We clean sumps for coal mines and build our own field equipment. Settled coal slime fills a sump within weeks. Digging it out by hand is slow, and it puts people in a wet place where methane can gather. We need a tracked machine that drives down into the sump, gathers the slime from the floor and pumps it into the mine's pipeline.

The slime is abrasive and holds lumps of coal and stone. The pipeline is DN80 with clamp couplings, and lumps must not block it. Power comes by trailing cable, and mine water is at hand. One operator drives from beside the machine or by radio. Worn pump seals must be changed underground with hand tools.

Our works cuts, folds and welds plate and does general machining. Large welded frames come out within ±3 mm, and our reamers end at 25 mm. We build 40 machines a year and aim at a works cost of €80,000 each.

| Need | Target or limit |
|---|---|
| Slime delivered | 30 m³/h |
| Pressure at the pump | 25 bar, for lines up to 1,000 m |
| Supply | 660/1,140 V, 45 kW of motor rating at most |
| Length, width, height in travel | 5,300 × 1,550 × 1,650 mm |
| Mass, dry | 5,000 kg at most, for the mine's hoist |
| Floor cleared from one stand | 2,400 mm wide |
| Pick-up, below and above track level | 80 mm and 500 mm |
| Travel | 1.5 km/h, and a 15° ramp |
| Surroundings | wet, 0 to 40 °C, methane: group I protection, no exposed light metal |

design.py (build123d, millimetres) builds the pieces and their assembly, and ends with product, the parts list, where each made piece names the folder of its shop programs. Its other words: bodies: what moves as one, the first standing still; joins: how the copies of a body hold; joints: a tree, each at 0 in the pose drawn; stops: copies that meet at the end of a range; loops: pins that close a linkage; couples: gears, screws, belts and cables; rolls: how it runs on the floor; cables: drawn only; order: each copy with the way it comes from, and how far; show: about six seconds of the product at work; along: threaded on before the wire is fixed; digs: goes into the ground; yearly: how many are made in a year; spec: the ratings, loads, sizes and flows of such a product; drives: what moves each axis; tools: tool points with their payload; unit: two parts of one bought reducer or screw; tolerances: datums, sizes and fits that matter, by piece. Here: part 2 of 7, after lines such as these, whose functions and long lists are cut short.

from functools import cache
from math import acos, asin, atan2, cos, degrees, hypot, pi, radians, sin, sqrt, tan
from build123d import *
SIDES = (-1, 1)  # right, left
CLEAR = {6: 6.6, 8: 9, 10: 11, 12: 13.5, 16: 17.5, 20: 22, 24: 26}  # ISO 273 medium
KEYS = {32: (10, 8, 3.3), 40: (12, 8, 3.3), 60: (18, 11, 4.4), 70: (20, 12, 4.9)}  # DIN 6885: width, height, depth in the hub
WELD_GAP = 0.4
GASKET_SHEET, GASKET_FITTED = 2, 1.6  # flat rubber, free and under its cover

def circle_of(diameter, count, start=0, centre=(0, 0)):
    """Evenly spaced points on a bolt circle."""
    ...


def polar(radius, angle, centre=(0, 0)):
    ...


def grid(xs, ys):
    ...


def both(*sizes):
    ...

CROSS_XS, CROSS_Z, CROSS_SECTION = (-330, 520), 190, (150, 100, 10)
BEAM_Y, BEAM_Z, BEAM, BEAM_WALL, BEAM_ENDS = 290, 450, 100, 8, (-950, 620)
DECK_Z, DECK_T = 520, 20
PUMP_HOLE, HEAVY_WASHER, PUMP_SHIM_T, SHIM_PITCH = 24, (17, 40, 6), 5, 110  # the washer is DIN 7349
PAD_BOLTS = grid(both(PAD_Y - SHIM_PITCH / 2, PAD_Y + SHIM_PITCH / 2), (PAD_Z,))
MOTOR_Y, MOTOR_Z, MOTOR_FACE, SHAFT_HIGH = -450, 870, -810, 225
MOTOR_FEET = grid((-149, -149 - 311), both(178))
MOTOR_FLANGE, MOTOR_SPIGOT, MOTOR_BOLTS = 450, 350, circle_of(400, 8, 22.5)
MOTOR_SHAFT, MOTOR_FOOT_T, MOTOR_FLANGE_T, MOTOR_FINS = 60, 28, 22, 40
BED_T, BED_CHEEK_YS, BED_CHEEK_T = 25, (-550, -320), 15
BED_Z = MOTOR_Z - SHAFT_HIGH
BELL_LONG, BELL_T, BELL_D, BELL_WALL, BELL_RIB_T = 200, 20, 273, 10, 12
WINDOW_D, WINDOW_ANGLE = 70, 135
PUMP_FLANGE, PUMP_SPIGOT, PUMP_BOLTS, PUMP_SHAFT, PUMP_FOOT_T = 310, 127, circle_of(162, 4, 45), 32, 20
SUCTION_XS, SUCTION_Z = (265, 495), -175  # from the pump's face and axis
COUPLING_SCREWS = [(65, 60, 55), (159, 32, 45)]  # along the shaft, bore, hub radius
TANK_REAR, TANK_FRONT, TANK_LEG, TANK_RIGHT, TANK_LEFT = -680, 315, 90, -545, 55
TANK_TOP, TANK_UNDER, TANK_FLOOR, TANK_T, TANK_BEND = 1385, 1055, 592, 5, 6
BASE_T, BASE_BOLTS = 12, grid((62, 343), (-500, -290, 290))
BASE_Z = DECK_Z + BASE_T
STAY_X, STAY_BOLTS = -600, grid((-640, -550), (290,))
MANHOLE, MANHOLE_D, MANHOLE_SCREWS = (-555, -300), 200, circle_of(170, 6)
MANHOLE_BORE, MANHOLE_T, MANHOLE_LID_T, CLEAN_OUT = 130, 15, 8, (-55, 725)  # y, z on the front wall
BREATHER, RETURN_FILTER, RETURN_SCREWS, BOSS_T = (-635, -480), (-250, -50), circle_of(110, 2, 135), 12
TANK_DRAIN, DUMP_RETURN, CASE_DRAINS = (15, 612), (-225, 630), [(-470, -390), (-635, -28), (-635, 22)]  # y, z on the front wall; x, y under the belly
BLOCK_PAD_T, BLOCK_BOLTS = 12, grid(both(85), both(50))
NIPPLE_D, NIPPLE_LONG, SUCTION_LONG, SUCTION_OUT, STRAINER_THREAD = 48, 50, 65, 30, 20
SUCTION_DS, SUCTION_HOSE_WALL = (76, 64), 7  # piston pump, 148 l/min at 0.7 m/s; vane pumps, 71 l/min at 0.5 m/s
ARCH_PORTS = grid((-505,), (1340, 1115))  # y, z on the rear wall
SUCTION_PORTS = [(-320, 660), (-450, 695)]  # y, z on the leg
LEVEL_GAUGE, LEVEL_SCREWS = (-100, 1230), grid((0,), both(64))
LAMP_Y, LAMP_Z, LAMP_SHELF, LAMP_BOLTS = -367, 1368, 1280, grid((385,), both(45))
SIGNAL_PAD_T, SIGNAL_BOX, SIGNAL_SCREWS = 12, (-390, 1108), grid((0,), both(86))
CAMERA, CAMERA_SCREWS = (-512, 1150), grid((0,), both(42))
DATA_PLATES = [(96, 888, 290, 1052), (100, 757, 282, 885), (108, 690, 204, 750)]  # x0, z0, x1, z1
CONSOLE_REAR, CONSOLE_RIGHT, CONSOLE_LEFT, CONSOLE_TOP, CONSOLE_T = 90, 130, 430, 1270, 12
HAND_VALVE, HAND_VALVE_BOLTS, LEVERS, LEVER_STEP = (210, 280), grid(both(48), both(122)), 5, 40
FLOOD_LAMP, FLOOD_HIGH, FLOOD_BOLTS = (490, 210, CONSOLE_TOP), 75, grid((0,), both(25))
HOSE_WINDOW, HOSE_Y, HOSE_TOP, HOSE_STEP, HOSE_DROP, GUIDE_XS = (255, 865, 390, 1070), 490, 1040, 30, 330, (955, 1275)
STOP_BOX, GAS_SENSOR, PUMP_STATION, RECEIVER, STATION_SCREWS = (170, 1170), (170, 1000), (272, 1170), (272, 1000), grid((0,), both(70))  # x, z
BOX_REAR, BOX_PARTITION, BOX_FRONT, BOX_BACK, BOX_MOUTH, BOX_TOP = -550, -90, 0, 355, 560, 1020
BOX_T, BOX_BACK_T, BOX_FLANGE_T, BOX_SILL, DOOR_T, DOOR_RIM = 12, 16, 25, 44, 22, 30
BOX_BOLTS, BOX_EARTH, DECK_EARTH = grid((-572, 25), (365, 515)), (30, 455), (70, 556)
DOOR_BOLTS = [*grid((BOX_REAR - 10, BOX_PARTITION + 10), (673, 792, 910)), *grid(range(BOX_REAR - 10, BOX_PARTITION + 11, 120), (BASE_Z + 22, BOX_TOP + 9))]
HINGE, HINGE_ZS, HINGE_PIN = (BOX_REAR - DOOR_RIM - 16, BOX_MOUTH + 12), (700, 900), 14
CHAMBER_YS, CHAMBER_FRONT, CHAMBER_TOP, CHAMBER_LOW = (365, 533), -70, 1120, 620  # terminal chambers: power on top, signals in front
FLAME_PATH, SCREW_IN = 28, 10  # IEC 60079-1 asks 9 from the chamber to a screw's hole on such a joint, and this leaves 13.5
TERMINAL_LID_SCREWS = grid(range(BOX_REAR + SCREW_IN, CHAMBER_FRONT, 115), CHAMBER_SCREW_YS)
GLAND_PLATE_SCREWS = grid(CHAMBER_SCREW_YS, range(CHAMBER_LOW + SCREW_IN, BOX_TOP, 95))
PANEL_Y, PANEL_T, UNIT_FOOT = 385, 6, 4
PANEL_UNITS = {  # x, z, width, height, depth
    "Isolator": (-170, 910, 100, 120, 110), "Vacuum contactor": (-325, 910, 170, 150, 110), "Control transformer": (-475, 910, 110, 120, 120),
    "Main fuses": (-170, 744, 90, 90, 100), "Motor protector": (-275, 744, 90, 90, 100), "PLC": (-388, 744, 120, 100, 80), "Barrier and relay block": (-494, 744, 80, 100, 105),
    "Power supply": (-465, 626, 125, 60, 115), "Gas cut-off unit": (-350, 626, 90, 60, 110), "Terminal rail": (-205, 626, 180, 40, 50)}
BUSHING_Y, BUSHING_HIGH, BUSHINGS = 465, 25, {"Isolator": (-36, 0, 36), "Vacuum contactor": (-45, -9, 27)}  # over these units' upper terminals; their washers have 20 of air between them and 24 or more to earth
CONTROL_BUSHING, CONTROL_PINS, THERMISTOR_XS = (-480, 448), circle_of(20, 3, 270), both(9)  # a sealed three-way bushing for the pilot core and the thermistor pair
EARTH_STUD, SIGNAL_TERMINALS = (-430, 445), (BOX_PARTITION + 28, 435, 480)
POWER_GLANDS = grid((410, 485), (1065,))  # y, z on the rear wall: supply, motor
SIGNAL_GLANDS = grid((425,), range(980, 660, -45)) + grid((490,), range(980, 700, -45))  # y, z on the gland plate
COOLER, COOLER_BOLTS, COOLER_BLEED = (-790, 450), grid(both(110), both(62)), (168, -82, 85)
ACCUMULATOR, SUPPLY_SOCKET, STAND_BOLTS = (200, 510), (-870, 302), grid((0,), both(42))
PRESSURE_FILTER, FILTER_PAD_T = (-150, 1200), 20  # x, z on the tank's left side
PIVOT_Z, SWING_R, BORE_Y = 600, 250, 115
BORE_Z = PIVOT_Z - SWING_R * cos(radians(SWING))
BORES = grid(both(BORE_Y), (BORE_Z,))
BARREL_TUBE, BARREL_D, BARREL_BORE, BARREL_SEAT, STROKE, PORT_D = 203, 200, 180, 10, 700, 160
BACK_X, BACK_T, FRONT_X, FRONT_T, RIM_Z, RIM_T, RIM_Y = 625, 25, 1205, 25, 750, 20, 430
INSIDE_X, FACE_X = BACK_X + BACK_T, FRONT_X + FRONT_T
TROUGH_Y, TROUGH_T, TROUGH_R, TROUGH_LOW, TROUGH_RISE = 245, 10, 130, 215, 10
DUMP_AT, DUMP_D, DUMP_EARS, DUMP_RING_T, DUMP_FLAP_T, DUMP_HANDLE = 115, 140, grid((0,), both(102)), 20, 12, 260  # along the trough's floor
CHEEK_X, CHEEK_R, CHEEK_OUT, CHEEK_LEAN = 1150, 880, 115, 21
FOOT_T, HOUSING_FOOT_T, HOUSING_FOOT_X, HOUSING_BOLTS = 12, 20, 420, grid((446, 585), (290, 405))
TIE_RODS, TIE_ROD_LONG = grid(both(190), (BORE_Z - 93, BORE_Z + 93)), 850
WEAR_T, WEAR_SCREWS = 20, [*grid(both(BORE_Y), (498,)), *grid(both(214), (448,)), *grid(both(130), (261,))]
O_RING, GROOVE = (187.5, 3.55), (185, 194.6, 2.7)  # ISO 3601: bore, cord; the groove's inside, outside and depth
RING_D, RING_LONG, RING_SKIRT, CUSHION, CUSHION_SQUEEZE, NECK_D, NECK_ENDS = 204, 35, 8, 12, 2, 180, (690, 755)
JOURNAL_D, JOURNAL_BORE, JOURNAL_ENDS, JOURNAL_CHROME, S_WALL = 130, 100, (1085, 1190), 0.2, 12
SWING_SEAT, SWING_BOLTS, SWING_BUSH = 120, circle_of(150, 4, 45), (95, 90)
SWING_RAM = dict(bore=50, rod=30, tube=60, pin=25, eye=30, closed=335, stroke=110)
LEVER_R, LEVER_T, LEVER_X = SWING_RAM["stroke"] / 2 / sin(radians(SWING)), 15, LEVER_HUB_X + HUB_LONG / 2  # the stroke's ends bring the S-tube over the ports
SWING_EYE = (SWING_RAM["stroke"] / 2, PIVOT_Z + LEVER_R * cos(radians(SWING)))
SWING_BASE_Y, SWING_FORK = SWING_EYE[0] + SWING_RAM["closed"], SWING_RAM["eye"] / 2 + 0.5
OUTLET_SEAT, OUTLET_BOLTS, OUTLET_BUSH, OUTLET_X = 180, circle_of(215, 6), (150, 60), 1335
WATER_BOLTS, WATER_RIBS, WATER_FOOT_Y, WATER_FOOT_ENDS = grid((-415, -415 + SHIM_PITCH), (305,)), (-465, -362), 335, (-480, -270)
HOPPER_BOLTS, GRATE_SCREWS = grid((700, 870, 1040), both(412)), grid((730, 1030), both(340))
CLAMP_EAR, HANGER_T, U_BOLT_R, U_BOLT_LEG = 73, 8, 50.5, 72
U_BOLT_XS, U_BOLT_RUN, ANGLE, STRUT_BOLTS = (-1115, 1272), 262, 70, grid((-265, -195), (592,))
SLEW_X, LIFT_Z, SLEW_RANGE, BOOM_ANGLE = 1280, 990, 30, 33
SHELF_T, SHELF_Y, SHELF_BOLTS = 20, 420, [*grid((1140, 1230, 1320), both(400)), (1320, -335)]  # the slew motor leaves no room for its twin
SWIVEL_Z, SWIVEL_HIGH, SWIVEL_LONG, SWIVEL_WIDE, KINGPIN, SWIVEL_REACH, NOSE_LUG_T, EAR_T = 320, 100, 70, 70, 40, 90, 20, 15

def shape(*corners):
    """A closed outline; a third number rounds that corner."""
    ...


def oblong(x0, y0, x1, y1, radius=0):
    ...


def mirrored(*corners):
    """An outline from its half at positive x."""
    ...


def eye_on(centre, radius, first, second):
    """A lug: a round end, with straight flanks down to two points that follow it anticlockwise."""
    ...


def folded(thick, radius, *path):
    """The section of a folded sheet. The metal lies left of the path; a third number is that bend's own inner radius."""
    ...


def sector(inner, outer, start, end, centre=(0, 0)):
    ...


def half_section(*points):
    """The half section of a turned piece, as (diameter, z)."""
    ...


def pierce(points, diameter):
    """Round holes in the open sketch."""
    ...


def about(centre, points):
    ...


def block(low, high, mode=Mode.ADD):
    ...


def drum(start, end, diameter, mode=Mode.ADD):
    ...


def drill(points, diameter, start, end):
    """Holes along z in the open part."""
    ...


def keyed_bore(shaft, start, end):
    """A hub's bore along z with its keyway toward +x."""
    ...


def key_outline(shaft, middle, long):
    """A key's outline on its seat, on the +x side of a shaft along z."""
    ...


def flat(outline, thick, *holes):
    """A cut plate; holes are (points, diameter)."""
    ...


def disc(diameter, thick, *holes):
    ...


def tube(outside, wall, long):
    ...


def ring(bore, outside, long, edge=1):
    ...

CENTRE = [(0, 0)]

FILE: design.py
@cache
def make_pump_shim():
    """It is picked from plates of 2 to 8, to fill the gap that is measured once the housing's feet stand on the deck."""
    return flat(oblong(-SHIM_PITCH / 2 - 30, -27, SHIM_PITCH / 2 + 30, 27, 6), PUMP_SHIM_T, (grid(both(SHIM_PITCH / 2), (0,)), PUMP_HOLE))


TIE_T = 12


@cache
def make_rear_tie():
    out, inside, top = BEAM_Y + BEAM / 2, BEAM_Y - BEAM / 2 - 15, BEAM_Z + BEAM / 2
    return flat(mirrored((200, 265, 30), (out, top - BEAM - 5, 30), (out, top), (inside, top), (inside, 385, 30), (170, 322, 30)), TIE_T)


def deck_bolts(side):
    """Where the sludge pump and the tank are bolted to one deck."""
    return [(x, side * y) for x, y in HOUSING_BOLTS + WATER_BOLTS], [(x, y) for x, y in BASE_BOLTS if side * y > 0]


@cache
def make_right_deck():
    rear, front, inside, beam = *BEAM_ENDS, BEAM / 2 - BEAM_Y, -BEAM_Y - BEAM / 2
    pump, tank = deck_bolts(-1)
    return flat(shape((rear, inside), (rear, -578, 15), (-510, -578, 15), (-510, -450, 15), (-250, -450, 15), (-200, beam, 30), (0, beam, 30),
                      (35, -555, 15), (370, -555, 15), (400, -450, 15), (front, -450, 15), (front, inside)), DECK_T, (pump, 16), (tank, 12))


@cache
def make_left_deck():
    rear, front, inside = *BEAM_ENDS, BEAM_Y - BEAM / 2
    pump, tank = deck_bolts(1)
    stands = about(ACCUMULATOR, STAND_BOLTS) + about(SUPPLY_SOCKET, STAND_BOLTS)
    return flat(shape((rear, inside), (front, inside), (front, 450, 15), (480, 575, 15), (rear, 575, 15)), DECK_T,
                (pump, 16), (tank + STAY_BOLTS + BOX_BOLTS + about(COOLER, COOLER_BOLTS) + stands, 12), ([DECK_EARTH], 8))


# Power unit; these pieces lie along z from the motor's face, with y up

BED_BOLTS = about((MOTOR_FACE, MOTOR_Y), MOTOR_FEET)


@cache
def make_motor_bed():
    return flat(oblong(-1305, MOTOR_Y - 220, -880, MOTOR_Y + 220, 10), BED_T, (BED_BOLTS, 16))


@cache
def make_bed_cheek():
    under = BED_Z - BED_T
    return flat(shape((-1270, under), (-1270, under - 15), (-1010, under - 40, 40), (-930, DECK_Z), (-520, DECK_Z), (-520, DECK_Z + 15), (-770, under + 12, 20),
                      (-880, under + 12), (-880, under)), BED_CHEEK_T)


MOTOR_CORE, MOTOR_FIN_R, COWL_D, COWL_FROM, MOTOR_END = 370, 215, 440, -520, -705
MOTOR_GLAND = (120, 300, -165)


@cache
def make_motor_stator():
    with BuildPart() as motor:
        with BuildSketch(Plane.XY.offset(COWL_FROM)):
            with PolarLocations(MOTOR_FIN_R - 20, MOTOR_FINS):
                Rectangle(40, 8)
            add(oblong(-250, -250, 250, -180), mode=Mode.SUBTRACT)
        extrude(amount=-COWL_FROM - 75)
        revolve(half_section((0, 5), (MOTOR_SPIGOT - 0.1, 5), (MOTOR_SPIGOT - 0.1, 0), (MOTOR_FLANGE, 0), (MOTOR_FLANGE, -MOTOR_FLANGE_T), (330, -MOTOR_FLANGE_T), (330, -62),
                             (MOTOR_CORE + 30, -62), (MOTOR_CORE + 30, -75), (MOTOR_CORE, -75), (MOTOR_CORE, COWL_FROM), (COWL_D, COWL_FROM), (COWL_D, MOTOR_END + 70),
                             (COWL_D - 15, MOTOR_END + 35), (COWL_D - 50, MOTOR_END + 10), (COWL_D - 100, MOTOR_END), (0, MOTOR_END)), Axis.Z)
        with BuildSketch(Plane.XY.offset(MOTOR_END)):  # the fan's grille
            with GridLocations(0, 30, 1, 9):
                Rectangle(220, 14)
        extrude(amount=6, mode=Mode.SUBTRACT)
        for side in SIDES:
            block((side * 170 - 48, -SHAFT_HIGH, -500), (side * 170 + 48, MOTOR_FOOT_T - SHAFT_HIGH, -105))
            with BuildSketch(*[Plane.XY.offset(z) for z in (-420, -240)]):
                add(shape((side * 120, -200), (side * 216, -200), (side * 190, -95), (side * 120, -95)))
            extrude(amount=45)
            block((side * 135 - 16, -200, -490), (side * 135 + 16, -110, -115))
        with Locations(*[(x, 0, z) for z, x in MOTOR_FEET]):
            drum((0, -SHAFT_HIGH, 0), (0, MOTOR_FOOT_T - SHAFT_HIGH, 0), 19, Mode.SUBTRACT)
            drum((0, MOTOR_FOOT_T - SHAFT_HIGH, 0), (0, -60, 0), 34, Mode.SUBTRACT)
        block((-75, 165, -245), (75, 260, -85))  # flameproof terminal box
        with BuildSketch(Plane.XZ.offset(-255)):
            add(oblong(-85, -255, 85, -75, 20))
        with BuildSketch(Plane.XZ.offset(-340)):
            add(oblong(-100, -270, 100, -60, 25))
        loft()
        extrude(Plane.XZ.offset(-340) * oblong(-118, -290, 118, -40, 30), -22)
        extrude(Plane.XZ.offset(-249) * oblong(-92, -262, 92, -68, 22), -12)  # its joint with the neck
        for x, z in grid(both(104), (-250, -165, -80)):  # the lid's lugs and bolts
            drum((x, 322, z), (x, 340, z), 26)
            drum((x, 362, z), (x, 370, z), 16)
        for x, y in circle_of(2 * MOTOR_FIN_R - 24, 4, 22.5):  # the end shield's lugs
            drum((x, y, -115), (x, y, -62), 34)
        for x, y in circle_of(COWL_D + 12, 4, 45):  # the cowl's screws
            drum((0, 0, COWL_FROM - 25), (x, y, COWL_FROM - 25), 14)
        drum((0, *MOTOR_GLAND[1:]), MOTOR_GLAND, 56)
        with Locations(Location((0, 0, 0), (0, 0, 50))):
            block((-35, 175, -210), (35, MOTOR_FIN_R + 2, -120))  # rating plate's pad
            drum((0, 175, -370), (0, MOTOR_FIN_R + 12, -370), 30)
            block((-30, 200, -615), (30, COWL_D / 2 + 1, -590))  # the direction arrow's plate
        drill(MOTOR_BOLTS, 19, -MOTOR_FLANGE_T, 0)
        drill(CENTRE, MOTOR_SHAFT + 0.1, -600, 5)
        drill(CENTRE, 221, -470.1, -129.9)
    return motor.part


@cache
def make_motor_rotor():
    with BuildPart() as rotor:
        drum((0, 0, -590), (0, 0, 140), MOTOR_SHAFT)
        drum((0, 0, -470), (0, 0, -130), 220)
        extrude(key_outline(MOTOR_SHAFT, 60, 90), KEYS[MOTOR_SHAFT][1])
    return rotor.part


JAWS, JAW_FROM, JAW_TO, COUPLING_D = 4, 110, 145, 135


def jaws(start, wide, count):
    with BuildSketch() as sketch:
        with PolarLocations(0, count, start):
            add(sector(40, COUPLING_D / 2 - 1, -wide / 2, wide / 2))
    return sketch.sketch


def coupling_hub(index, start, end, plate, jaw_angle):
    at, bore, radius = COUPLING_SCREWS[index]
    with BuildPart() as hub:
        drum((0, 0, start), (0, 0, end), 2 * radius)
        drum((0, 0, plate), (0, 0, plate + 8), COUPLING_D)
        extrude(Plane.XY.offset(JAW_FROM + 2 * index) * jaws(jaw_angle, 28, JAWS), JAW_TO - JAW_FROM - 2)
        keyed_bore(bore, start, end)
        drum((0, 0, at), (radius + 5, 0, at), 10, Mode.SUBTRACT)
    return hub.part


@cache
def make_motor_hub():
    return coupling_hub(0, 35, JAW_FROM, JAW_FROM - 8, 0)


@cache
def make_pump_hub():
    return coupling_hub(1, JAW_TO, 185, JAW_TO, 180 / JAWS)


@cache
def make_coupling_spider():
    with BuildPart() as spider:
        with BuildSketch(Plane.XY.offset(JAW_FROM)):
            Circle(COUPLING_D / 2 - 2)
            pierce(CENTRE, 68)
            add(jaws(0, 28, 2 * JAWS), mode=Mode.SUBTRACT)
        extrude(amount=JAW_TO - JAW_FROM)
    return spider.part


@cache
def make_bell_motor_flange():
    with BuildPart() as flange:
        add(disc(MOTOR_FLANGE, BELL_T, (CENTRE, BELL_D - 2 * BELL_WALL - 10), (MOTOR_BOLTS, CLEAR[16])))
        drill(CENTRE, MOTOR_SPIGOT, 0, 6)
    return flange.part


@cache
def make_bell_pump_flange():
    return disc(PUMP_FLANGE, BELL_T, (CENTRE, PUMP_SPIGOT), (PUMP_BOLTS, 12))


BELL_INSIDE = BELL_LONG - 2 * BELL_T


@cache
def make_bell_barrel():
    with BuildPart() as barrel:
        add(tube(BELL_D, BELL_WALL, BELL_INSIDE))
        drum((0, 0, BELL_INSIDE * 0.7), (BELL_D, 0, BELL_INSIDE * 0.7), WINDOW_D, Mode.SUBTRACT)
    return barrel.part


@cache
def make_window_plug():
    """It shuts the window over the coupling."""
    with BuildPart() as plug:
        revolve(half_section((0, 0), (WINDOW_D + 2, 0), (WINDOW_D + 2, 16), (WINDOW_D - 6, 16), (WINDOW_D - 6, 3), (0, 3)), Axis.Z)
    return plug.part


@cache
def make_bell_rib():
    return flat(shape((BELL_D / 2, 0), (MOTOR_FLANGE / 2 - 8, 0), (MOTOR_FLANGE / 2 - 8, 12), (PUMP_FLANGE / 2 - 4, BELL_INSIDE), (BELL_D / 2, BELL_INSIDE)), BELL_RIB_T)


SUCTION_BEND, SUCTION_TURNS = 65, (45, 0)
PUMP_PORTS = [(100, 40, 140), (78, 30, 320), (68, 30, 470)]  # pressure: main, travel, auxiliary
PUMP_DRAIN = (60, 100, 140)


@cache
def make_pump_stack():
    """A piston pump with a double vane pump on its through drive, and their suction elbows."""
    with BuildPart() as pump:
        revolve(half_section((0, -10), (PUMP_SPIGOT - 0.1, -10), (PUMP_SPIGOT - 0.1, 0), (130, 0), (130, 65), (190, 72), (205, 88), (205, 180), (170, 195),
                             (170, 235), (130, 240), (130, 545), (60, 550), (60, 575), (44, 575), (44, 640), (0, 640)), Axis.Z)
        extrude(oblong(-98, -98, 98, 98, 30), PUMP_FOOT_T)
        for start, end, half in ((105, 175, 100), (245, 335, 78), (360, 425, 72), (445, 530, 68)):
            extrude(Plane.XY.offset(start) * oblong(-half, -half, half, half, 24), end - start)
        block((-60, 90, 90), (30, 135, 200))  # power regulator
        drum((-30, 118, 200), (-30, 118, 250), 26)
        for z, half in ((130, 100), (300, 78), (395, 72)):
            drum((-half - 14, 0, z), (0, 0, z), 46)
        for z, d, turn in zip(SUCTION_XS, SUCTION_DS, SUCTION_TURNS):
            top = Vector(0, SUCTION_Z + SUCTION_BEND, z)
            block((-50, top.Y, z - 45), (50, -60, z + 45))
            with BuildSketch(Plane(top, z_dir=(0, 1, 0))):
                Circle(d / 2)
            way = Vector(sin(radians(turn)), 0, cos(radians(turn)))
            revolve(axis=Axis(top + way * SUCTION_BEND, way.cross(Vector(0, 1, 0))), revolution_arc=90)
        drill(PUMP_BOLTS, 14.3, 0, PUMP_FOOT_T)
        drill(CENTRE, PUMP_SHAFT + 0.1, -10, 520)
        drill(CENTRE, 110.1, 79.9, 170.1)
    return pump.part


@cache
def make_pump_shaft():
    with BuildPart() as shaft:
        drum((0, 0, -54), (0, 0, 510), PUMP_SHAFT)
        drum((0, 0, 80), (0, 0, 170), 110)
        extrude(key_outline(PUMP_SHAFT, -33, 40), KEYS[PUMP_SHAFT][1])
    return shaft.part


# Oil tank; folded pieces are drawn from the side and run along z from the tank's left to its right

TANK_INSIDE = TANK_LEFT - TANK_RIGHT - 2 * TANK_T


def in_tank(x, y, z):
    """A point of the machine, as the tank's folded pieces have it."""
    return x, z, TANK_LEFT - TANK_T - y


@cache
def make_tank_side():
    outer = TANK_BEND + TANK_T
    return flat(shape((TANK_REAR, TANK_UNDER), (TANK_LEG, TANK_UNDER, TANK_BEND), (TANK_LEG, TANK_FLOOR), (TANK_FRONT, TANK_FLOOR),
                      (TANK_FRONT, TANK_TOP, outer), (TANK_REAR, TANK_TOP, outer)), TANK_T)


@cache
def make_tank_hood():
    with BuildPart() as hood:
        extrude(folded(TANK_T, TANK_BEND, (TANK_FRONT, BASE_Z), (TANK_FRONT, TANK_TOP), (TANK_REAR, TANK_TOP), (TANK_REAR, TANK_UNDER)), TANK_INSIDE)
        for (x, y), d in ((MANHOLE, MANHOLE_BORE), (BREATHER, 32), (RETURN_FILTER, 82)):
            drum(in_tank(x, y, TANK_TOP), in_tank(x, y, TANK_TOP - TANK_T), d, Mode.SUBTRACT)
        for x, points, d in ((TANK_REAR, ARCH_PORTS, NIPPLE_D + WELD_GAP), (TANK_REAR, about(LEVEL_GAUGE, LEVEL_SCREWS), 12),
                             (TANK_FRONT - TANK_T, [CLEAN_OUT], MANHOLE_BORE), (TANK_FRONT - TANK_T, [TANK_DRAIN, DUMP_RETURN], 24)):
            for y, z in points:
                drum(in_tank(x, y, z), in_tank(x + TANK_T, y, z), d, Mode.SUBTRACT)
    return hood.part


@cache
def make_tank_belly():
    with BuildPart() as belly:
        extrude(folded(TANK_T, TANK_BEND, (TANK_REAR + TANK_T, TANK_UNDER), (TANK_LEG, TANK_UNDER), (TANK_LEG, BASE_Z)), TANK_INSIDE)
        for (y, z), d in zip(SUCTION_PORTS, SUCTION_DS):
            drum(in_tank(TANK_LEG, y, z), in_tank(TANK_LEG + TANK_T, y, z), d + WELD_GAP, Mode.SUBTRACT)
        for x, y in CASE_DRAINS:
            drum(in_tank(x, y, TANK_UNDER), in_tank(x, y, TANK_UNDER + TANK_T), 24, Mode.SUBTRACT)
    return belly.part


@cache
def make_tank_floor():
    return flat(oblong(TANK_LEG + TANK_T, TANK_RIGHT + TANK_T, TANK_FRONT - TANK_T, TANK_LEFT - TANK_T), TANK_T)


@cache
def make_tank_baffle():
    low, y = TANK_UNDER + TANK_T, TANK_INSIDE / 2
    return flat(mirrored((y - 50, low), (y, low + 50), (y, TANK_TOP - 90)), TANK_T)


@cache
def make_plinth_plate():
    return flat(oblong(TANK_LEG, BASE_Z, TANK_FRONT, TANK_FLOOR - 3), TANK_T)


@cache
def make_tank_base():
    return flat(oblong(42, TANK_RIGHT, 363, CONSOLE_LEFT + 10, 10), BASE_T, (BASE_BOLTS, CLEAR[12]))


@cache
def make_tank_stay():
    return flat(shape((BEAM_Y - 45, BASE_Z), (BEAM_Y + 45, BASE_Z), (BEAM_Y + 45, BASE_Z + 90, 60), (TANK_LEFT + 30, TANK_UNDER + 220), (TANK_LEFT, TANK_UNDER + 220),
                      (TANK_LEFT, TANK_UNDER + 10), (BEAM_Y - 45, BASE_Z + 90, 60)), BASE_T)


@cache
def make_stay_foot():
    return flat(oblong(STAY_X - 60, BEAM_Y - 50, STAY_X + 70, BEAM_Y + 50, 8), BASE_T, (STAY_BOLTS, CLEAR[12]))


@cache
def make_hose_nipple():
    return tube(NIPPLE_D, 4, NIPPLE_LONG)


@cache
def make_suction_nipple(d):
    return tube(d, 4, SUCTION_LONG)


@cache
def make_suction_strainer(d):
    """Its mesh is drawn as a closed wall."""
    body, long, neck = d + 42, 165, STRAINER_THREAD
    with BuildPart() as strainer:
        revolve(half_section((d, 0), (d + 16, 0), (d + 16, neck), (body, neck), (body, long), (0, long), (0, long - 4), (body - 6, long - 4), (body - 6, neck + 4),
                             (d - 8, neck + 4), (d - 8, neck), (d, neck)), Axis.Z)
    return strainer.part


@cache
def make_manhole_ring():
    return disc(MANHOLE_D, MANHOLE_T, (CENTRE, MANHOLE_BORE), (MANHOLE_SCREWS, 8))


@cache
def make_manhole_gasket():
    return disc(MANHOLE_D, GASKET_SHEET, (CENTRE, MANHOLE_BORE), (MANHOLE_SCREWS, CLEAR[8]))


@cache
def make_manhole_lid():
    return disc(MANHOLE_D, MANHOLE_LID_T, (MANHOLE_SCREWS, CLEAR[8]))


@cache
def make_breather_boss():
    return disc(56, BOSS_T, (CENTRE, 30))


@cache
def make_drain_boss():
    return disc(42, MANHOLE_T, (CENTRE, 20))


@cache
def make_filter_ring():
    return disc(136, BOSS_T, (CENTRE, 82), (RETURN_SCREWS, 8))


@cache
def make_gauge_pad():
    return flat(oblong(-22, -86, 22, 86, 12), BOSS_T, (LEVEL_SCREWS, 10))


@cache
def make_breather():
    with BuildPart() as cap:
        revolve(half_section((0, -12), (30, -12), (30, 0), (42, 0), (42, 14), (62, 18), (62, 36), (50, 44), (0, 44)), Axis.Z)
    return cap.part


RETURN_PORTS = [(*polar(60, angle), 28) for angle in (-90, 0, 90)]  # from the relief block, the pumping block and the cooler


@cache
def make_return_filter():
    with BuildPart() as unit:
        revolve(half_section((0, -220), (70, -220), (80, -210), (80, 0), (90, 0), (90, 46), (70, 52), (0, 52)), Axis.Z)
        extrude(Rot(0, 0, 135) * oblong(-68, -16, 68, 16, 14), 10)
        for port in RETURN_PORTS:
            drum((0, 0, port[2]), port, 34)
        drill(RETURN_SCREWS, CLEAR[8], 0, 10)
    return unit.part


@cache
def make_level_gauge():
    with BuildPart() as gauge:
        extrude(oblong(-20, -82, 20, 82, 16), 14)
        drum((0, -50, 12), (0, 50, 12), 18)
        drill(LEVEL_SCREWS, CLEAR[10], 0, 14)
    return gauge.part


@cache
def make_block_pad():
    return flat(oblong(-105, -70, 105, 70, 8), BLOCK_PAD_T, (BLOCK_BOLTS, 10))


BLOCK_FOOT = 14


@cache
def make_relief_block():
    with BuildPart() as valve:
        extrude(oblong(-100, -65, 100, 65, 6), BLOCK_FOOT)
        block((-72, -60, 0), (72, 60, 44))
        for y in both(28):
            drum((-110, y, 24), (105, y, 24), 22)
        drill(BLOCK_BOLTS, CLEAR[10], 0, BLOCK_FOOT)
    return valve.part


@cache
def make_pumping_block():
    with BuildPart() as valve:
        extrude(oblong(-100, -65, 100, 65, 6), BLOCK_FOOT)
        block((-72, -65, 0), (72, 65, 42))
        drum((-150, 0, 20), (105, 0, 20), 28)
        for x in (-35, 55):  # two flameproof solenoid valves
            block((x - 24, -40, 42), (x + 16, 40, 74))
            drum((x - 4, -85, 58), (x - 4, 85, 58), 30)
            block((x - 18, -20, 74), (x + 10, 20, 95))
        drill(BLOCK_BOLTS, CLEAR[10], 0, BLOCK_FOOT)
    return valve.part


@cache
def make_pressure_gauge():
    with BuildPart() as gauge:
        drum((0, 0, -10), (0, 0, 22), 12)
        drum((-12, 0, 45), (16, 0, 45), 63)
    return gauge.part


SHELF_PLATE = 8


@cache
def make_lamp_shelf():
    with BuildPart() as shelf:
        extrude(folded(SHELF_PLATE, 10, (TANK_FRONT + 125, LAMP_SHELF), (TANK_FRONT, LAMP_SHELF), (TANK_FRONT, LAMP_SHELF - 65)), 65, both=True)
        for x, y in LAMP_BOLTS:
            drum((x, LAMP_SHELF, y), (x, LAMP_SHELF - SHELF_PLATE, y), 8, Mode.SUBTRACT)
    return shelf.part


@cache
def make_head_lamp():
    high, x = LAMP_Z - LAMP_SHELF, LAMP_BOLTS[0][0]
    with BuildPart() as lamp:
        revolve(Plane((0, 0, high), z_dir=(1, 0, 0)) * half_section((0, 322), (80, 322), (112, 340), (112, 445), (0, 445)), Axis((0, 0, high), (1, 0, 0)))
        block((x - 20, -58, 0), (x + 20, 58, 8))
        block((x - 16, -20, 0), (x + 16, 20, high - 40))
        drill(LAMP_BOLTS, CLEAR[8], 0, 8)
    return lamp.part


@cache
def make_head_lamp_bezel():
    with BuildPart() as bezel:
        revolve(half_section((0, 0), (136, 0), (136, 24), (128, 30), (104, 30), (100, 20), (60, 27), (0, 29)), Axis.Z)
        drill(circle_of(118, 8), 7, 26, 30)
    return bezel.part


@cache
def make_signal_pad():
    return flat(oblong(-538, 1005, -300, 1210, 8), SIGNAL_PAD_T, (about(SIGNAL_BOX, SIGNAL_SCREWS) + about(CAMERA, CAMERA_SCREWS), 8))


STATION_FOOT = 8


def station(wide, high, deep, screws):
    """A cast flameproof case on two ears, with its lid."""
    with BuildPart() as case:
        extrude(oblong(-wide / 2, -high / 2, wide / 2, high / 2, 16), deep - 14)
        extrude(Plane.XY.offset(deep - 14) * oblong(-wide / 2 - 5, -high / 2 - 2, wide / 2 + 5, high / 2 + 2, 18), 14)
        extrude(oblong(-14, screws[0][1] - 11, 14, screws[1][1] + 11, 10), STATION_FOOT)
        drill(screws, CLEAR[8], 0, STATION_FOOT)
    return case.part


@cache
def make_signal_box():
    with BuildPart() as box:
        add(station(150, 135, 85, SIGNAL_SCREWS))
        drum((35, 15, 85), (35, 15, 97), 62)  # horn
        drum((-40, 35, 85), (-40, 35, 95), 24)
    return box.part


@cache
def make_stop_box():
    return station(90, 105, 70, STATION_SCREWS)


@cache
def make_stop_button():
    with BuildPart() as button:
        revolve(half_section((0, 0), (30, 0), (30, 11), (18, 11), (18, 20), (40, 20), (40, 30), (28, 38), (0, 39)), Axis.Z)
    return button.part


@cache
def make_gas_sensor():
    with BuildPart() as sensor:
        add(station(100, 105, 50, STATION_SCREWS))
        drum((30, -50, 22), (30, -100, 22), 30)
    return sensor.part


@cache
def make_pump_station():
    """Its buttons start, stop and reverse the sludge pump."""
    with BuildPart() as box:
        add(station(70, 105, 60, STATION_SCREWS))
        for y in (-32, 0, 32):
            drum((0, y, 60), (0, y, 72), 24)
    return box.part


@cache
def make_radio_receiver():
    """The remote's sticks work the hand valve's pilots through it, and its screen shows the camera."""
    with BuildPart() as box:
        add(station(70, 105, 50, STATION_SCREWS))
        drum((0, 25, 50), (0, 25, 130), 14)  # aerial
    return box.part


@cache
def make_camera():
    with BuildPart() as camera:
        extrude(oblong(-14, -53, 14, 53, 10), STATION_FOOT)
        revolve(half_section((0, 0), (50, 0), (50, 72), (0, 72)), Axis.Z)
        drum((0, 0, 40), (-28, -32, 40), 18)
        drill(CAMERA_SCREWS, CLEAR[8], 0, STATION_FOOT)
    return camera.part


@cache
def make_camera_window():
    with BuildPart() as window:
        revolve(half_section((0, 0), (56, 0), (56, 20), (36, 20), (34, 14), (0, 14)), Axis.Z)
    return window.part


def data_plate(index):
    return flat(oblong(*DATA_PLATES[index], 3), 1)


@cache
def make_data_plate():
    return data_plate(0)


@cache
def make_circuit_plate():
    return data_plate(1)


@cache
def make_approval_plate():
    return data_plate(2)


# Console and the left deck

CONSOLE_WALL = 8
CONSOLE_HIGH = CONSOLE_TOP - CONSOLE_T - BASE_Z
STATION_PLACES = (STOP_BOX, GAS_SENSOR, PUMP_STATION, RECEIVER)
STATION_HOLES = [hole for place in STATION_PLACES for hole in about(place, STATION_SCREWS)]


@cache
def make_console():
    with BuildPart() as stand:
        extrude(folded(CONSOLE_WALL, 10, (CONSOLE_REAR, CONSOLE_RIGHT), (TANK_FRONT, CONSOLE_RIGHT), (TANK_FRONT, CONSOLE_LEFT), (CONSOLE_REAR, CONSOLE_LEFT)), CONSOLE_HIGH)
        for x, z in STATION_HOLES:
            drum((x, CONSOLE_LEFT, z - BASE_Z), (x, CONSOLE_LEFT - CONSOLE_WALL, z - BASE_Z), 8, Mode.SUBTRACT)
        extrude(Plane.YZ.offset(TANK_FRONT) * Pos(0, -BASE_Z) * oblong(*HOSE_WINDOW, 20), -CONSOLE_WALL, mode=Mode.SUBTRACT)
    return stand.part


def edge_trim(window, radius, wall):
    """A rubber U-section round a window in a plate, which lies from z = 0 to wall."""
    def grown(by):
        return oblong(window[0] - by, window[1] - by, window[2] + by, window[3] + by, radius + by)
    with BuildPart() as trim:
        extrude(grown(0.3), wall)
        extrude(grown(6), -2)
        extrude(Plane.XY.offset(wall) * grown(6), 2)
        extrude(Plane.XY.offset(-2) * grown(-2), wall + 4, mode=Mode.SUBTRACT)
    return trim.part


@cache
def make_window_trim():
    return edge_trim(HOSE_WINDOW, 20, CONSOLE_WALL)


@cache
def make_console_top():
    x, y, _ = FLOOD_LAMP
    with BuildPart() as top:
        with BuildSketch():
            add(shape((CONSOLE_REAR, CONSOLE_RIGHT - 5), (TANK_FRONT + 5, CONSOLE_RIGHT - 5, 10), (TANK_FRONT + 5, y - 50, 15), (x + 35, y - 50, 15), (x + 35, y + 50, 15),
                      (TANK_FRONT + 5, y + 50, 15), (TANK_FRONT + 5, CONSOLE_LEFT + 5, 10), (CONSOLE_REAR, CONSOLE_LEFT + 5)))
            with Locations(HAND_VALVE):
                RectangleRounded(66, 260, 15, mode=Mode.SUBTRACT)  # the valve's ports are underneath
            pierce(about(HAND_VALVE, HAND_VALVE_BOLTS), 10)
            pierce(about((x, y), FLOOD_BOLTS), CLEAR[8])
        extrude(amount=CONSOLE_T)
    return top.part


LEVER_YS = [(k - (LEVERS - 1) / 2) * LEVER_STEP for k in range(LEVERS)]
GAUGES = grid((15,), both(60))
VALVE_HIGH = 55


@cache
def make_hand_valve():
    """Five spools, worked by hand or by flameproof pilot solenoids: two tracks, slew, conveyor and lift.
    Each keeps its flow whatever the others' loads: of the vane pumps' 71 l/min, travel takes 66, and so do slew, conveyor and lift together."""
    with BuildPart() as valve:
        block((-60, -135, 0), (60, 135, 12))
        for y in LEVER_YS:
            block((-60, y - LEVER_STEP / 2 + 1, 0), (60, y + LEVER_STEP / 2 - 1, VALVE_HIGH))
            drum((-110, y, 28), (105, y, 28), 30)
            drum((-98, y, 28), (-98, y, 135), 9)
            drum((-98, y, 125), (-98, y, 155), 18)
        block((-30, -108, 0), (30, 108, VALVE_HIGH))
        drill(HAND_VALVE_BOLTS, CLEAR[10], 0, 12)
        drill(GAUGES, 12, VALVE_HIGH - 12, VALVE_HIGH)
    return valve.part


@cache
def make_flood_lamp():
    with BuildPart() as lamp:
        extrude(oblong(-14, -38, 14, 38, 8), 8)
        block((-12, -10, 0), (12, 10, FLOOD_HIGH))
        extrude(Plane.XZ * Pos(0, FLOOD_HIGH) * shape((-55, -23), (55, -23), (55, 25), (88, 31), (88, 37), (-35, 37)), 75, both=True)
        drill(FLOOD_BOLTS, 8, 0, 8)
    return lamp.part


@cache
def make_flood_lamp_glass():
    return flat(oblong(-68, -21, 68, 21, 8), 14)


@cache
def make_cooler():
    with BuildPart() as cooler:
        drum((-170, 0, 85), (170, 0, 85), 120)
        for side in SIDES:
            drum((side * 150, 0, 85), (side * 185, 0, 85), 144)
            block((side * 110 - 16, -78, 0), (side * 110 + 16, 78, 8))
            block((side * 110 - 16, -40, 0), (side * 110 + 16, 40, 50))
            drum((side * 90, 0, 85), (side * 90, 0, 170), 38)
            drum((-185, side * 32, 85), (-205, side * 32, 85), 26)
        drum((COOLER_BLEED[0], 0, 85), COOLER_BLEED, 20)
        drill(COOLER_BOLTS, CLEAR[12], 0, 8)
    return cooler.part


def on_stand(*profile):
    """A round vessel on a foot with two bolts."""
    with BuildPart() as vessel:
        extrude(oblong(-25, -58, 25, 58, 12), 8)
        revolve(half_section((0, 0), *profile), Axis.Z)
        drum((-45, 0, 45), (45, 0, 45), 30)
        drill(STAND_BOLTS, CLEAR[12], 0, 8)
    return vessel.part


DUMP_COIL, DUMP_PORT = (-70, 0, 78), (45, 0, 76)

@cache
def make_accumulator():
    """Its block's check valve and relief keep it to 160 bar; the dump valve opens to the tank when its coil loses power."""
    with BuildPart() as vessel:
        add(on_stand((48, 0), (48, 85), (110, 100), (152, 145), (152, 310), (110, 355), (36, 375), (30, 430), (0, 430)))
        for end, d in ((DUMP_COIL, 30), (DUMP_PORT, 24)):
            drum((0, 0, end[2]), end, d)
    return vessel.part


@cache
def make_pressure_filter():
    return on_stand((48, 0), (48, 75), (84, 80), (84, 270), (60, 290), (0, 290))


@cache
def make_filter_pad():
    return flat(oblong(-30, -62, 30, 62, 8), FILTER_PAD_T, (STAND_BOLTS, 12))


SOCKET_HIGH = 70


@cache
def make_supply_socket():
    with BuildPart() as socket:
        extrude(oblong(-25, -58, 25, 58, 12), 8)
        block((-22, -24, 0), (22, 24, SOCKET_HIGH))
        revolve(Plane((0, 0, SOCKET_HIGH), z_dir=(1, 0, 0)) * half_section((0, -60), (70, -60), (70, -110), (92, -110), (92, -40), (60, -25), (60, 60), (44, 60), (44, 85), (0, 85)),
                Axis((0, 0, SOCKET_HIGH), (1, 0, 0)))
        block((-110, -5, SOCKET_HIGH + 30), (-60, 5, SOCKET_HIGH + 40), Mode.SUBTRACT)  # the plug's key
        drill(STAND_BOLTS, CLEAR[12], 0, 8)
    return socket.part


# Flameproof control box, a certified enclosure of S355 whose flame paths are machined after welding and left bare
# At its test pressure of 10 bar the back takes 240 MPa, the walls 120 and the door 140.

def unit_screws(high):
    return grid((0,), both(high / 2 + 9))


PANEL_SCREWS = [point for x, z, _, high, _ in PANEL_UNITS.values() for point in about((x, z), unit_screws(high))]
BOX_THREADS = [  # size, mouth, floor
    *[(12, (x, BOX_MOUTH, z), (x, BOX_MOUTH - 20, z)) for x, z in DOOR_BOLTS],
    *[(8, (x, y, CHAMBER_TOP), (x, y, CHAMBER_TOP - 16)) for x, y in TERMINAL_LID_SCREWS],
    *[(8, (BOX_FRONT - BOX_T, y, z), (BOX_FRONT - BOX_T - 16, y, z)) for y, z in GLAND_PLATE_SCREWS],
    *[(6, (x, PANEL_Y, z), (x, PANEL_Y - PANEL_T, z)) for x, z in PANEL_SCREWS],
    (8, (*BOX_EARTH, BASE_Z), (*BOX_EARTH, DECK_Z))]
GLAND_THREADS = [(32, (BOX_REAR, y, z), (BOX_REAR + BOX_T, y, z)) for y, z in POWER_GLANDS]


@cache
def make_control_box():
    """The switchgear has the main chamber; the cables end in two terminal chambers, from which sealed bushings lead in."""
    rear, front, top, (near, far) = BOX_REAR + BOX_T, BOX_PARTITION - BOX_T, BOX_TOP - BOX_T, CHAMBER_YS
    with BuildPart() as box:
        extrude(Plane.XY.offset(DECK_Z) * oblong(BOX_REAR - 42, BOX_BACK - 10, BOX_FRONT + 40, BOX_MOUTH, 8), BASE_T)
        block((BOX_REAR, BOX_BACK, BASE_Z), (BOX_PARTITION, BOX_MOUTH, BOX_TOP))
        block((BOX_REAR - DOOR_RIM, BOX_MOUTH - BOX_FLANGE_T, BASE_Z), (BOX_PARTITION + DOOR_RIM, BOX_MOUTH, BOX_TOP + DOOR_RIM))
        block((rear, BOX_BACK + BOX_BACK_T, BASE_Z), (front, BOX_MOUTH - BOX_FLANGE_T, top), Mode.SUBTRACT)
        block((rear, PANEL_Y, BASE_Z + BOX_SILL), (front, BOX_MOUTH, top), Mode.SUBTRACT)
        block((rear + 8, PANEL_Y - PANEL_T, BASE_Z + BOX_SILL), (front - 8, PANEL_Y, top - 4))  # mounting panel, on two rails
        for x in (rear + 8, front - 28):
            block((x, BOX_BACK + BOX_BACK_T, BASE_Z + BOX_SILL), (x + 20, PANEL_Y, top - 4))
        block((BOX_REAR, near, BOX_TOP), (CHAMBER_FRONT, far, CHAMBER_TOP))  # power terminal chamber
        block((rear, near + BOX_T, BOX_TOP), (CHAMBER_FRONT - BOX_T, far - BOX_T, CHAMBER_TOP - 22), Mode.SUBTRACT)
        block((BOX_REAR + FLAME_PATH, near + FLAME_PATH, BOX_TOP), (CHAMBER_FRONT - FLAME_PATH, far - FLAME_PATH, CHAMBER_TOP), Mode.SUBTRACT)
        for x, y in [EARTH_STUD, *[(PANEL_UNITS[name][0] + x, BUSHING_Y) for name, xs in BUSHINGS.items() for x in xs]]:
            drum((x, y, BOX_TOP), (x, y, BOX_TOP + BUSHING_HIGH), 20)
        drum((*CONTROL_BUSHING, BOX_TOP), (*CONTROL_BUSHING, BOX_TOP + BUSHING_HIGH), 36)
        block((BOX_PARTITION, near, CHAMBER_LOW), (BOX_FRONT - BOX_T, far, BOX_TOP))  # signal terminal chamber
        block((BOX_PARTITION, near + FLAME_PATH, CHAMBER_LOW + FLAME_PATH), (BOX_FRONT, far - FLAME_PATH, BOX_TOP - FLAME_PATH), Mode.SUBTRACT)
        block((BOX_PARTITION, SIGNAL_TERMINALS[1], CHAMBER_LOW + 30), (*SIGNAL_TERMINALS[::2], BOX_TOP - 30))
        for z in HINGE_ZS:
            block((HINGE[0] - 14, BOX_MOUTH - BOX_FLANGE_T, z - 30), (BOX_REAR - DOOR_RIM, BOX_MOUTH - 2, z))
            drum((*HINGE, z - 30), (*HINGE, z), 2 * HINGE_PIN + 2)
            drum((*HINGE, z), (*HINGE, z + 35), HINGE_PIN)
        drill(BOX_BOLTS, CLEAR[12], DECK_Z, BASE_Z)
        for size, mouth, floor in BOX_THREADS + GLAND_THREADS:
            drum(mouth, floor, size, Mode.SUBTRACT)
    return box.part


HANDLE_AT, HANDLE_BOSS = PANEL_UNITS["Isolator"][:2], 30


@cache
def make_box_door():
    """It hangs on two hinge pins, and the isolator's handle locks it while the supply is on."""
    rear, front, face = BOX_REAR - DOOR_RIM, BOX_PARTITION + DOOR_RIM, BOX_MOUTH + DOOR_T
    with BuildPart() as door:
        with BuildSketch(Plane.XZ.offset(-face)):
            add(oblong(rear, BASE_Z + 2, front, BOX_TOP + DOOR_RIM, 15))
            pierce(DOOR_BOLTS, CLEAR[12])
        extrude(amount=DOOR_T)
        for x in (-400, -260):  # ribs
            block((x - 6, face, BASE_Z + 50), (x + 6, face + 25, BOX_TOP - 20))
        drum((HANDLE_AT[0], face, HANDLE_AT[1]), (HANDLE_AT[0], face + HANDLE_BOSS, HANDLE_AT[1]), 60)
        for z in HINGE_ZS:
            drum((*HINGE, z), (*HINGE, z + 30), 2 * HINGE_PIN)
            block((HINGE[0], BOX_MOUTH + 2, z), (rear + 2, face, z + 30))
            drum((*HINGE, z), (*HINGE, z + 30), HINGE_PIN + 0.5, Mode.SUBTRACT)
    return door.part


@cache
def make_isolator_handle():
    """It takes a padlock in the off position."""
    with BuildPart() as handle:
        with BuildSketch():
            add(eye_on((0, 0), 22, (-10, -110), (10, -110)))
            pierce([(0, -95)], 9)
        extrude(amount=16)
    return handle.part


@cache
def make_terminal_lid():
    return flat(oblong(BOX_REAR, CHAMBER_YS[0], CHAMBER_FRONT, CHAMBER_YS[1], 6), BOX_T, (TERMINAL_LID_SCREWS, CLEAR[8]))


@cache
def make_gland_plate():
    return flat(oblong(CHAMBER_YS[0], CHAMBER_LOW, CHAMBER_YS[1], BOX_TOP, 6), BOX_T, (GLAND_PLATE_SCREWS, CLEAR[8]), (SIGNAL_GLANDS, 20))


@cache
def make_panel_unit(name):
    """Switchgear on two ears, with a row of terminals above and below its face."""
    _, _, wide, high, deep = PANEL_UNITS[name]
    with BuildPart() as unit:
        block((-wide / 2, -high / 2, 0), (wide / 2, high / 2, deep - 18))
        block((-wide / 2, 14 - high / 2, 0), (wide / 2, high / 2 - 14, deep))
        extrude(oblong(-12, -high / 2 - 17, 12, high / 2 + 17, 5), UNIT_FOOT)
        drill(unit_screws(high), CLEAR[6], 0, UNIT_FOOT)
        if name == "Isolator":  # its shaft couples to the handle as the door shuts
            drum((0, 0, deep), (0, 0, BOX_MOUTH - PANEL_Y), 14)
        if name == "Motor protector":  # the thermistors' terminals
            drill(grid(THERMISTOR_XS, (0,)), 5, deep - 4, deep)
        with Locations((0, 0, deep - 18)), GridLocations(18, high - 14, wide // 20, 2):
            Cylinder(3.5, 8, mode=Mode.SUBTRACT)
    return unit.part


# Valve housing; its cross plates are drawn from the front, as y and z

SHELL_Y = TROUGH_Y + TROUGH_T
PIVOT = (0, PIVOT_Z)


def o_ring_grooves(face, way):
    """Round both bores, from a face at that z."""
    inner, outer, deep = GROOVE
    with BuildSketch(Plane.XY.offset(face)) as grooves:
        with Locations(*BORES):
            Circle(outer / 2)
            Circle(inner / 2, mode=Mode.SUBTRACT)
    extrude(grooves.sketch, way * deep, mode=Mode.SUBTRACT)


def housing_back_blank():
    outline = mirrored((300, CROSS_Z - 45, 20), (300, 430, 30), (RIM_Y + 10, 490, 30), (RIM_Y + 10, 600, 300), (RIM_Y - 25, RIM_Z))
    return flat(outline, BACK_T, (BORES, BARREL_BORE), ([PIVOT], SWING_SEAT), (about(PIVOT, SWING_BOLTS), 12), (TIE_RODS, 20), (WEAR_SCREWS, CLEAR[12]), (PAD_BOLTS, PUMP_HOLE))


@cache
def make_housing_back():
    with BuildPart() as plate:
        add(housing_back_blank())
        drill(BORES, BARREL_D + 0.1, 0, BARREL_SEAT)
        o_ring_grooves(BARREL_SEAT, 1)
        o_ring_grooves(BACK_T, -1)
    return plate.part


NOSE_LOW = SWIVEL_Z - SWIVEL_HIGH / 2 - 0.5 - NOSE_LUG_T


@cache
def make_housing_front():
    outline = mirrored((75, NOSE_LOW - 10, 15), (100, 296, 15), (SHELL_Y + 12, 296, TROUGH_R + 20), (SHELL_Y + 12, 455), (SHELL_Y + CHEEK_OUT + 22, RIM_Z))
    return flat(outline, FRONT_T, ([PIVOT], OUTLET_SEAT), (about(PIVOT, OUTLET_BOLTS) + STRUT_BOLTS, 12))


def cheek_axis():
    """The right cheek is a piece of a leaning cylinder that stands out of the trough's side."""
    lean = radians(CHEEK_LEAN)
    top, inward = Vector(CHEEK_X, -SHELL_Y - CHEEK_OUT, RIM_Z), Vector(0, cos(lean), sin(lean))
    return Plane(top + inward * CHEEK_R, x_dir=inward, z_dir=(0, -sin(lean), cos(lean)))


@cache
def make_right_cheek():
    barrel = Solid.make_cylinder(CHEEK_R, 1600, cheek_axis().offset(-800)).faces().filter_by(GeomType.CYLINDER)[0]
    room = Solid.make_box(FRONT_X - 0.8 - INSIDE_X, 300, 600, Plane((INSIDE_X, -SHELL_Y - 300, RIM_Z - 600)))
    with BuildPart() as cheek:
        thicken((barrel & room).faces()[0], TROUGH_T)
    return cheek.part


@cache
def make_left_cheek():
    with BuildPart() as cheek:
        mirror(make_right_cheek(), Plane.XZ)
    return cheek.part


DUMP = Location((INSIDE_X, 0, TROUGH_LOW), (0, -TROUGH_RISE, 0)) * Location((DUMP_AT, 0, -TROUGH_T), (180, 0, 0))  # under the trough's low end, z downward


@cache
def make_trough():
    rise = radians(TROUGH_RISE)
    along = Vector(cos(rise), 0, sin(rise))
    start = Plane(Vector(INSIDE_X, 0, TROUGH_LOW) - along * 100, x_dir=(0, 1, 0), z_dir=along)
    with BuildLine(start) as section:
        FilletPolyline((-TROUGH_Y, 700), (-TROUGH_Y, 0), (TROUGH_Y, 0), (TROUGH_Y, 700), radius=TROUGH_R)
    room = Solid.make_box(FRONT_X - TROUGH_T * sin(rise) - INSIDE_X, 600, RIM_Z, Plane((INSIDE_X, -300, 0)))
    skin = Shell((Shell.extrude(Wire(section.edges()), along * 900) & room).faces())
    outward = skin.faces().sort_by(Axis.Z)[0].normal_at().Z < 0
    with BuildPart() as trough:
        add(Solid.thicken(skin, TROUGH_T if outward else -TROUGH_T))
        with BuildSketch(Plane.XZ):  # open to the cheeks
            add(shape((790, RIM_Z), (FRONT_X - 30, RIM_Z), (FRONT_X - 30, 490, 20), (1010, 510, 250), (870, 610, 250)))
        extrude(amount=SHELL_Y + 1, both=True, mode=Mode.SUBTRACT)
        with Locations(DUMP):
            drum((0, 0, -TROUGH_T - 1), (0, 0, 1), DUMP_D, Mode.SUBTRACT)
    return trough.part


def dump_outline():
    with BuildSketch() as sketch:
        Circle(DUMP_D / 2 + 20)
        SlotCenterToCenter(2 * DUMP_EARS[1][1], 48, rotation=90)
    return sketch.sketch


@cache
def make_dump_ring():
    return flat(dump_outline(), DUMP_RING_T, (CENTRE, DUMP_D), (DUMP_EARS, 16))


@cache
def make_dump_gasket():
    return flat(dump_outline(), GASKET_SHEET, (CENTRE, DUMP_D), (DUMP_EARS, CLEAR[16]))


@cache
def make_dump_flap():
    """With both bolts slackened it swings aside on one of them, and the trough runs empty."""
    with BuildPart() as flap:
        with BuildSketch():
            add(dump_outline())
            add(oblong(0, -16, DUMP_HANDLE, 16, 12))
            pierce(DUMP_EARS, CLEAR[16])
            with Locations(DUMP_EARS[1]):
                Rectangle(40, CLEAR[16], align=(Align.MAX, Align.CENTER), mode=Mode.SUBTRACT)
        extrude(amount=DUMP_FLAP_T)
    return flap.part


@cache
def make_housing_rim():
    with BuildPart() as rim:
        with BuildSketch():
            half = [(BACK_X, RIM_Y, 10), (1345, RIM_Y, 15), (1345, 310, 15), (FACE_X + 8, 270, 30)]
            add(shape(*half, *[(x, -y, r) for x, y, r in reversed(half)]))
            half = [(INSIDE_X + 12, TROUGH_Y, 15), (800, TROUGH_Y, 30), (900, 318, 30), (FRONT_X - 10, 318, 15)]
            add(shape(*half, *[(x, -y, r) for x, y, r in reversed(half)]), mode=Mode.SUBTRACT)
            pierce(HOPPER_BOLTS, CLEAR[10])
            pierce(GRATE_SCREWS, 10)
            pierce(SHELF_BOLTS, 16)
        extrude(amount=RIM_T)
    return rim.part


@cache
def make_housing_foot():
    """The left one carries the swing cylinder's anchors, 5.2 kN m at the peak, between its two rows of bolts."""
    rear = HOUSING_FOOT_X
    return flat(shape((rear, BEAM_Y - 45, 10), (BACK_X, BEAM_Y - 45), (BACK_X, RIM_Y + 10), (rear, RIM_Y + 10, 10)), HOUSING_FOOT_T, (HOUSING_BOLTS, PUMP_HOLE))


RIB_T = 12


@cache
def make_foot_rib():
    z, rear = DECK_Z + HOUSING_FOOT_T, LEVER_X + SWING_FORK + LEVER_T
    return flat(shape((rear, z), (BACK_X, z), (BACK_X, z + 112), (BACK_X - 15, z + 112), (rear, z + 30)), RIB_T)


@cache
def make_trough_rib():
    return flat(shape((INSIDE_X, SHELL_Y), (INSIDE_X + 110, SHELL_Y), (INSIDE_X + 110, SHELL_Y + 12), (INSIDE_X + 12, RIM_Y - 30), (INSIDE_X, RIM_Y - 30)), RIB_T)


@cache
def make_swing_anchor():
    z, y, eye = DECK_Z + HOUSING_FOOT_T, SWING_BASE_Y, SWING_EYE[1]
    return flat(shape((y - 115, z), (y + 45, z), (y + 28, eye + 28, 26), (y - 28, eye + 28, 26), (y - 28, eye - 40, 20)), LEVER_T, ([(y, eye)], SWING_RAM["pin"]))


GUIDE_SLOT = (HOSE_Y - 15, HOSE_TOP - HOSE_DROP - 5 * HOSE_STEP - 18, HOSE_Y + 15, HOSE_TOP - HOSE_DROP + 18)


@cache
def make_hose_guide():
    low = GUIDE_SLOT[1] - 22
    with BuildPart() as guide:
        with BuildSketch():
            add(shape((RIM_Y - 35, RIM_Z), (HOSE_Y - 32, low, 15), (HOSE_Y + 32, low, 15), (HOSE_Y + 32, RIM_Z, 15)))
            add(oblong(*GUIDE_SLOT, 12), mode=Mode.SUBTRACT)
        extrude(amount=HANGER_T)
    return guide.part


@cache
def make_guide_trim():
    return edge_trim(GUIDE_SLOT, 12, HANGER_T)


@cache
def make_nose_lug():
    return flat(eye_on((0, 0), 40, (FACE_X - SLEW_X, 65), (FACE_X - SLEW_X, -65)), NOSE_LUG_T, (CENTRE, KINGPIN))


# S-tube valve

@cache
def make_wear_plate():
    return flat(mirrored((232, BORE_Z - 134, 115), (232, BORE_Z + 138, 30)), WEAR_T, (BORES, PORT_D), (WEAR_SCREWS, 12))


@cache
def make_cutting_ring():
    """Its skirt holds the cushion in."""
    with BuildPart() as turned:
        revolve(half_section((PORT_D, 0), (RING_D - 6, 0), (RING_D, 3), (RING_D, RING_LONG + RING_SKIRT), (RING_D - 8, RING_LONG + RING_SKIRT), (RING_D - 8, RING_LONG + 1),
                             (RING_D - 10, RING_LONG), (NECK_D + 2.4, RING_LONG), (NECK_D + 0.4, RING_LONG - 1), (NECK_D + 0.4, 16.6), (NECK_D - 0.8, 16), (PORT_D, 16)), Axis.Z)
    return turned.part


@cache
def make_ring_cushion():
    """It is drawn free: it grips the neck and the skirt, and presses the ring on the wear plate."""
    return ring(NECK_D - 0.6, RING_D - 7.4, CUSHION + CUSHION_SQUEEZE, 3)


@cache
def make_inlet_neck():
    return ring(PORT_D, NECK_D, NECK_ENDS[1] - NECK_ENDS[0])


S_LONG, S_LAND = JOURNAL_ENDS[0] - NECK_ENDS[1], 4


def s_sections(wall):
    """Circles along two equal arcs from the inlet, at y = -SWING_R, to the outlet on the x axis."""
    radius, steps, sections = (S_LONG ** 2 + SWING_R ** 2) / (4 * SWING_R), 12, []
    for k in range(steps + 1):
        angle = asin(S_LONG / 2 / radius) * (1 - abs(2 * k / steps - 1))
        x, y = radius * sin(angle), radius * (1 - cos(angle))
        centre = (x, y - SWING_R, 0) if 2 * k <= steps else (S_LONG - x, -y, 0)
        with BuildSketch(Plane(centre, x_dir=(0, 0, 1), z_dir=(cos(angle), sin(angle), 0))) as section:
            Circle((PORT_D + (JOURNAL_BORE - PORT_D) * k / steps) / 2 + wall)
        sections.append(section.sketch)
    return sections
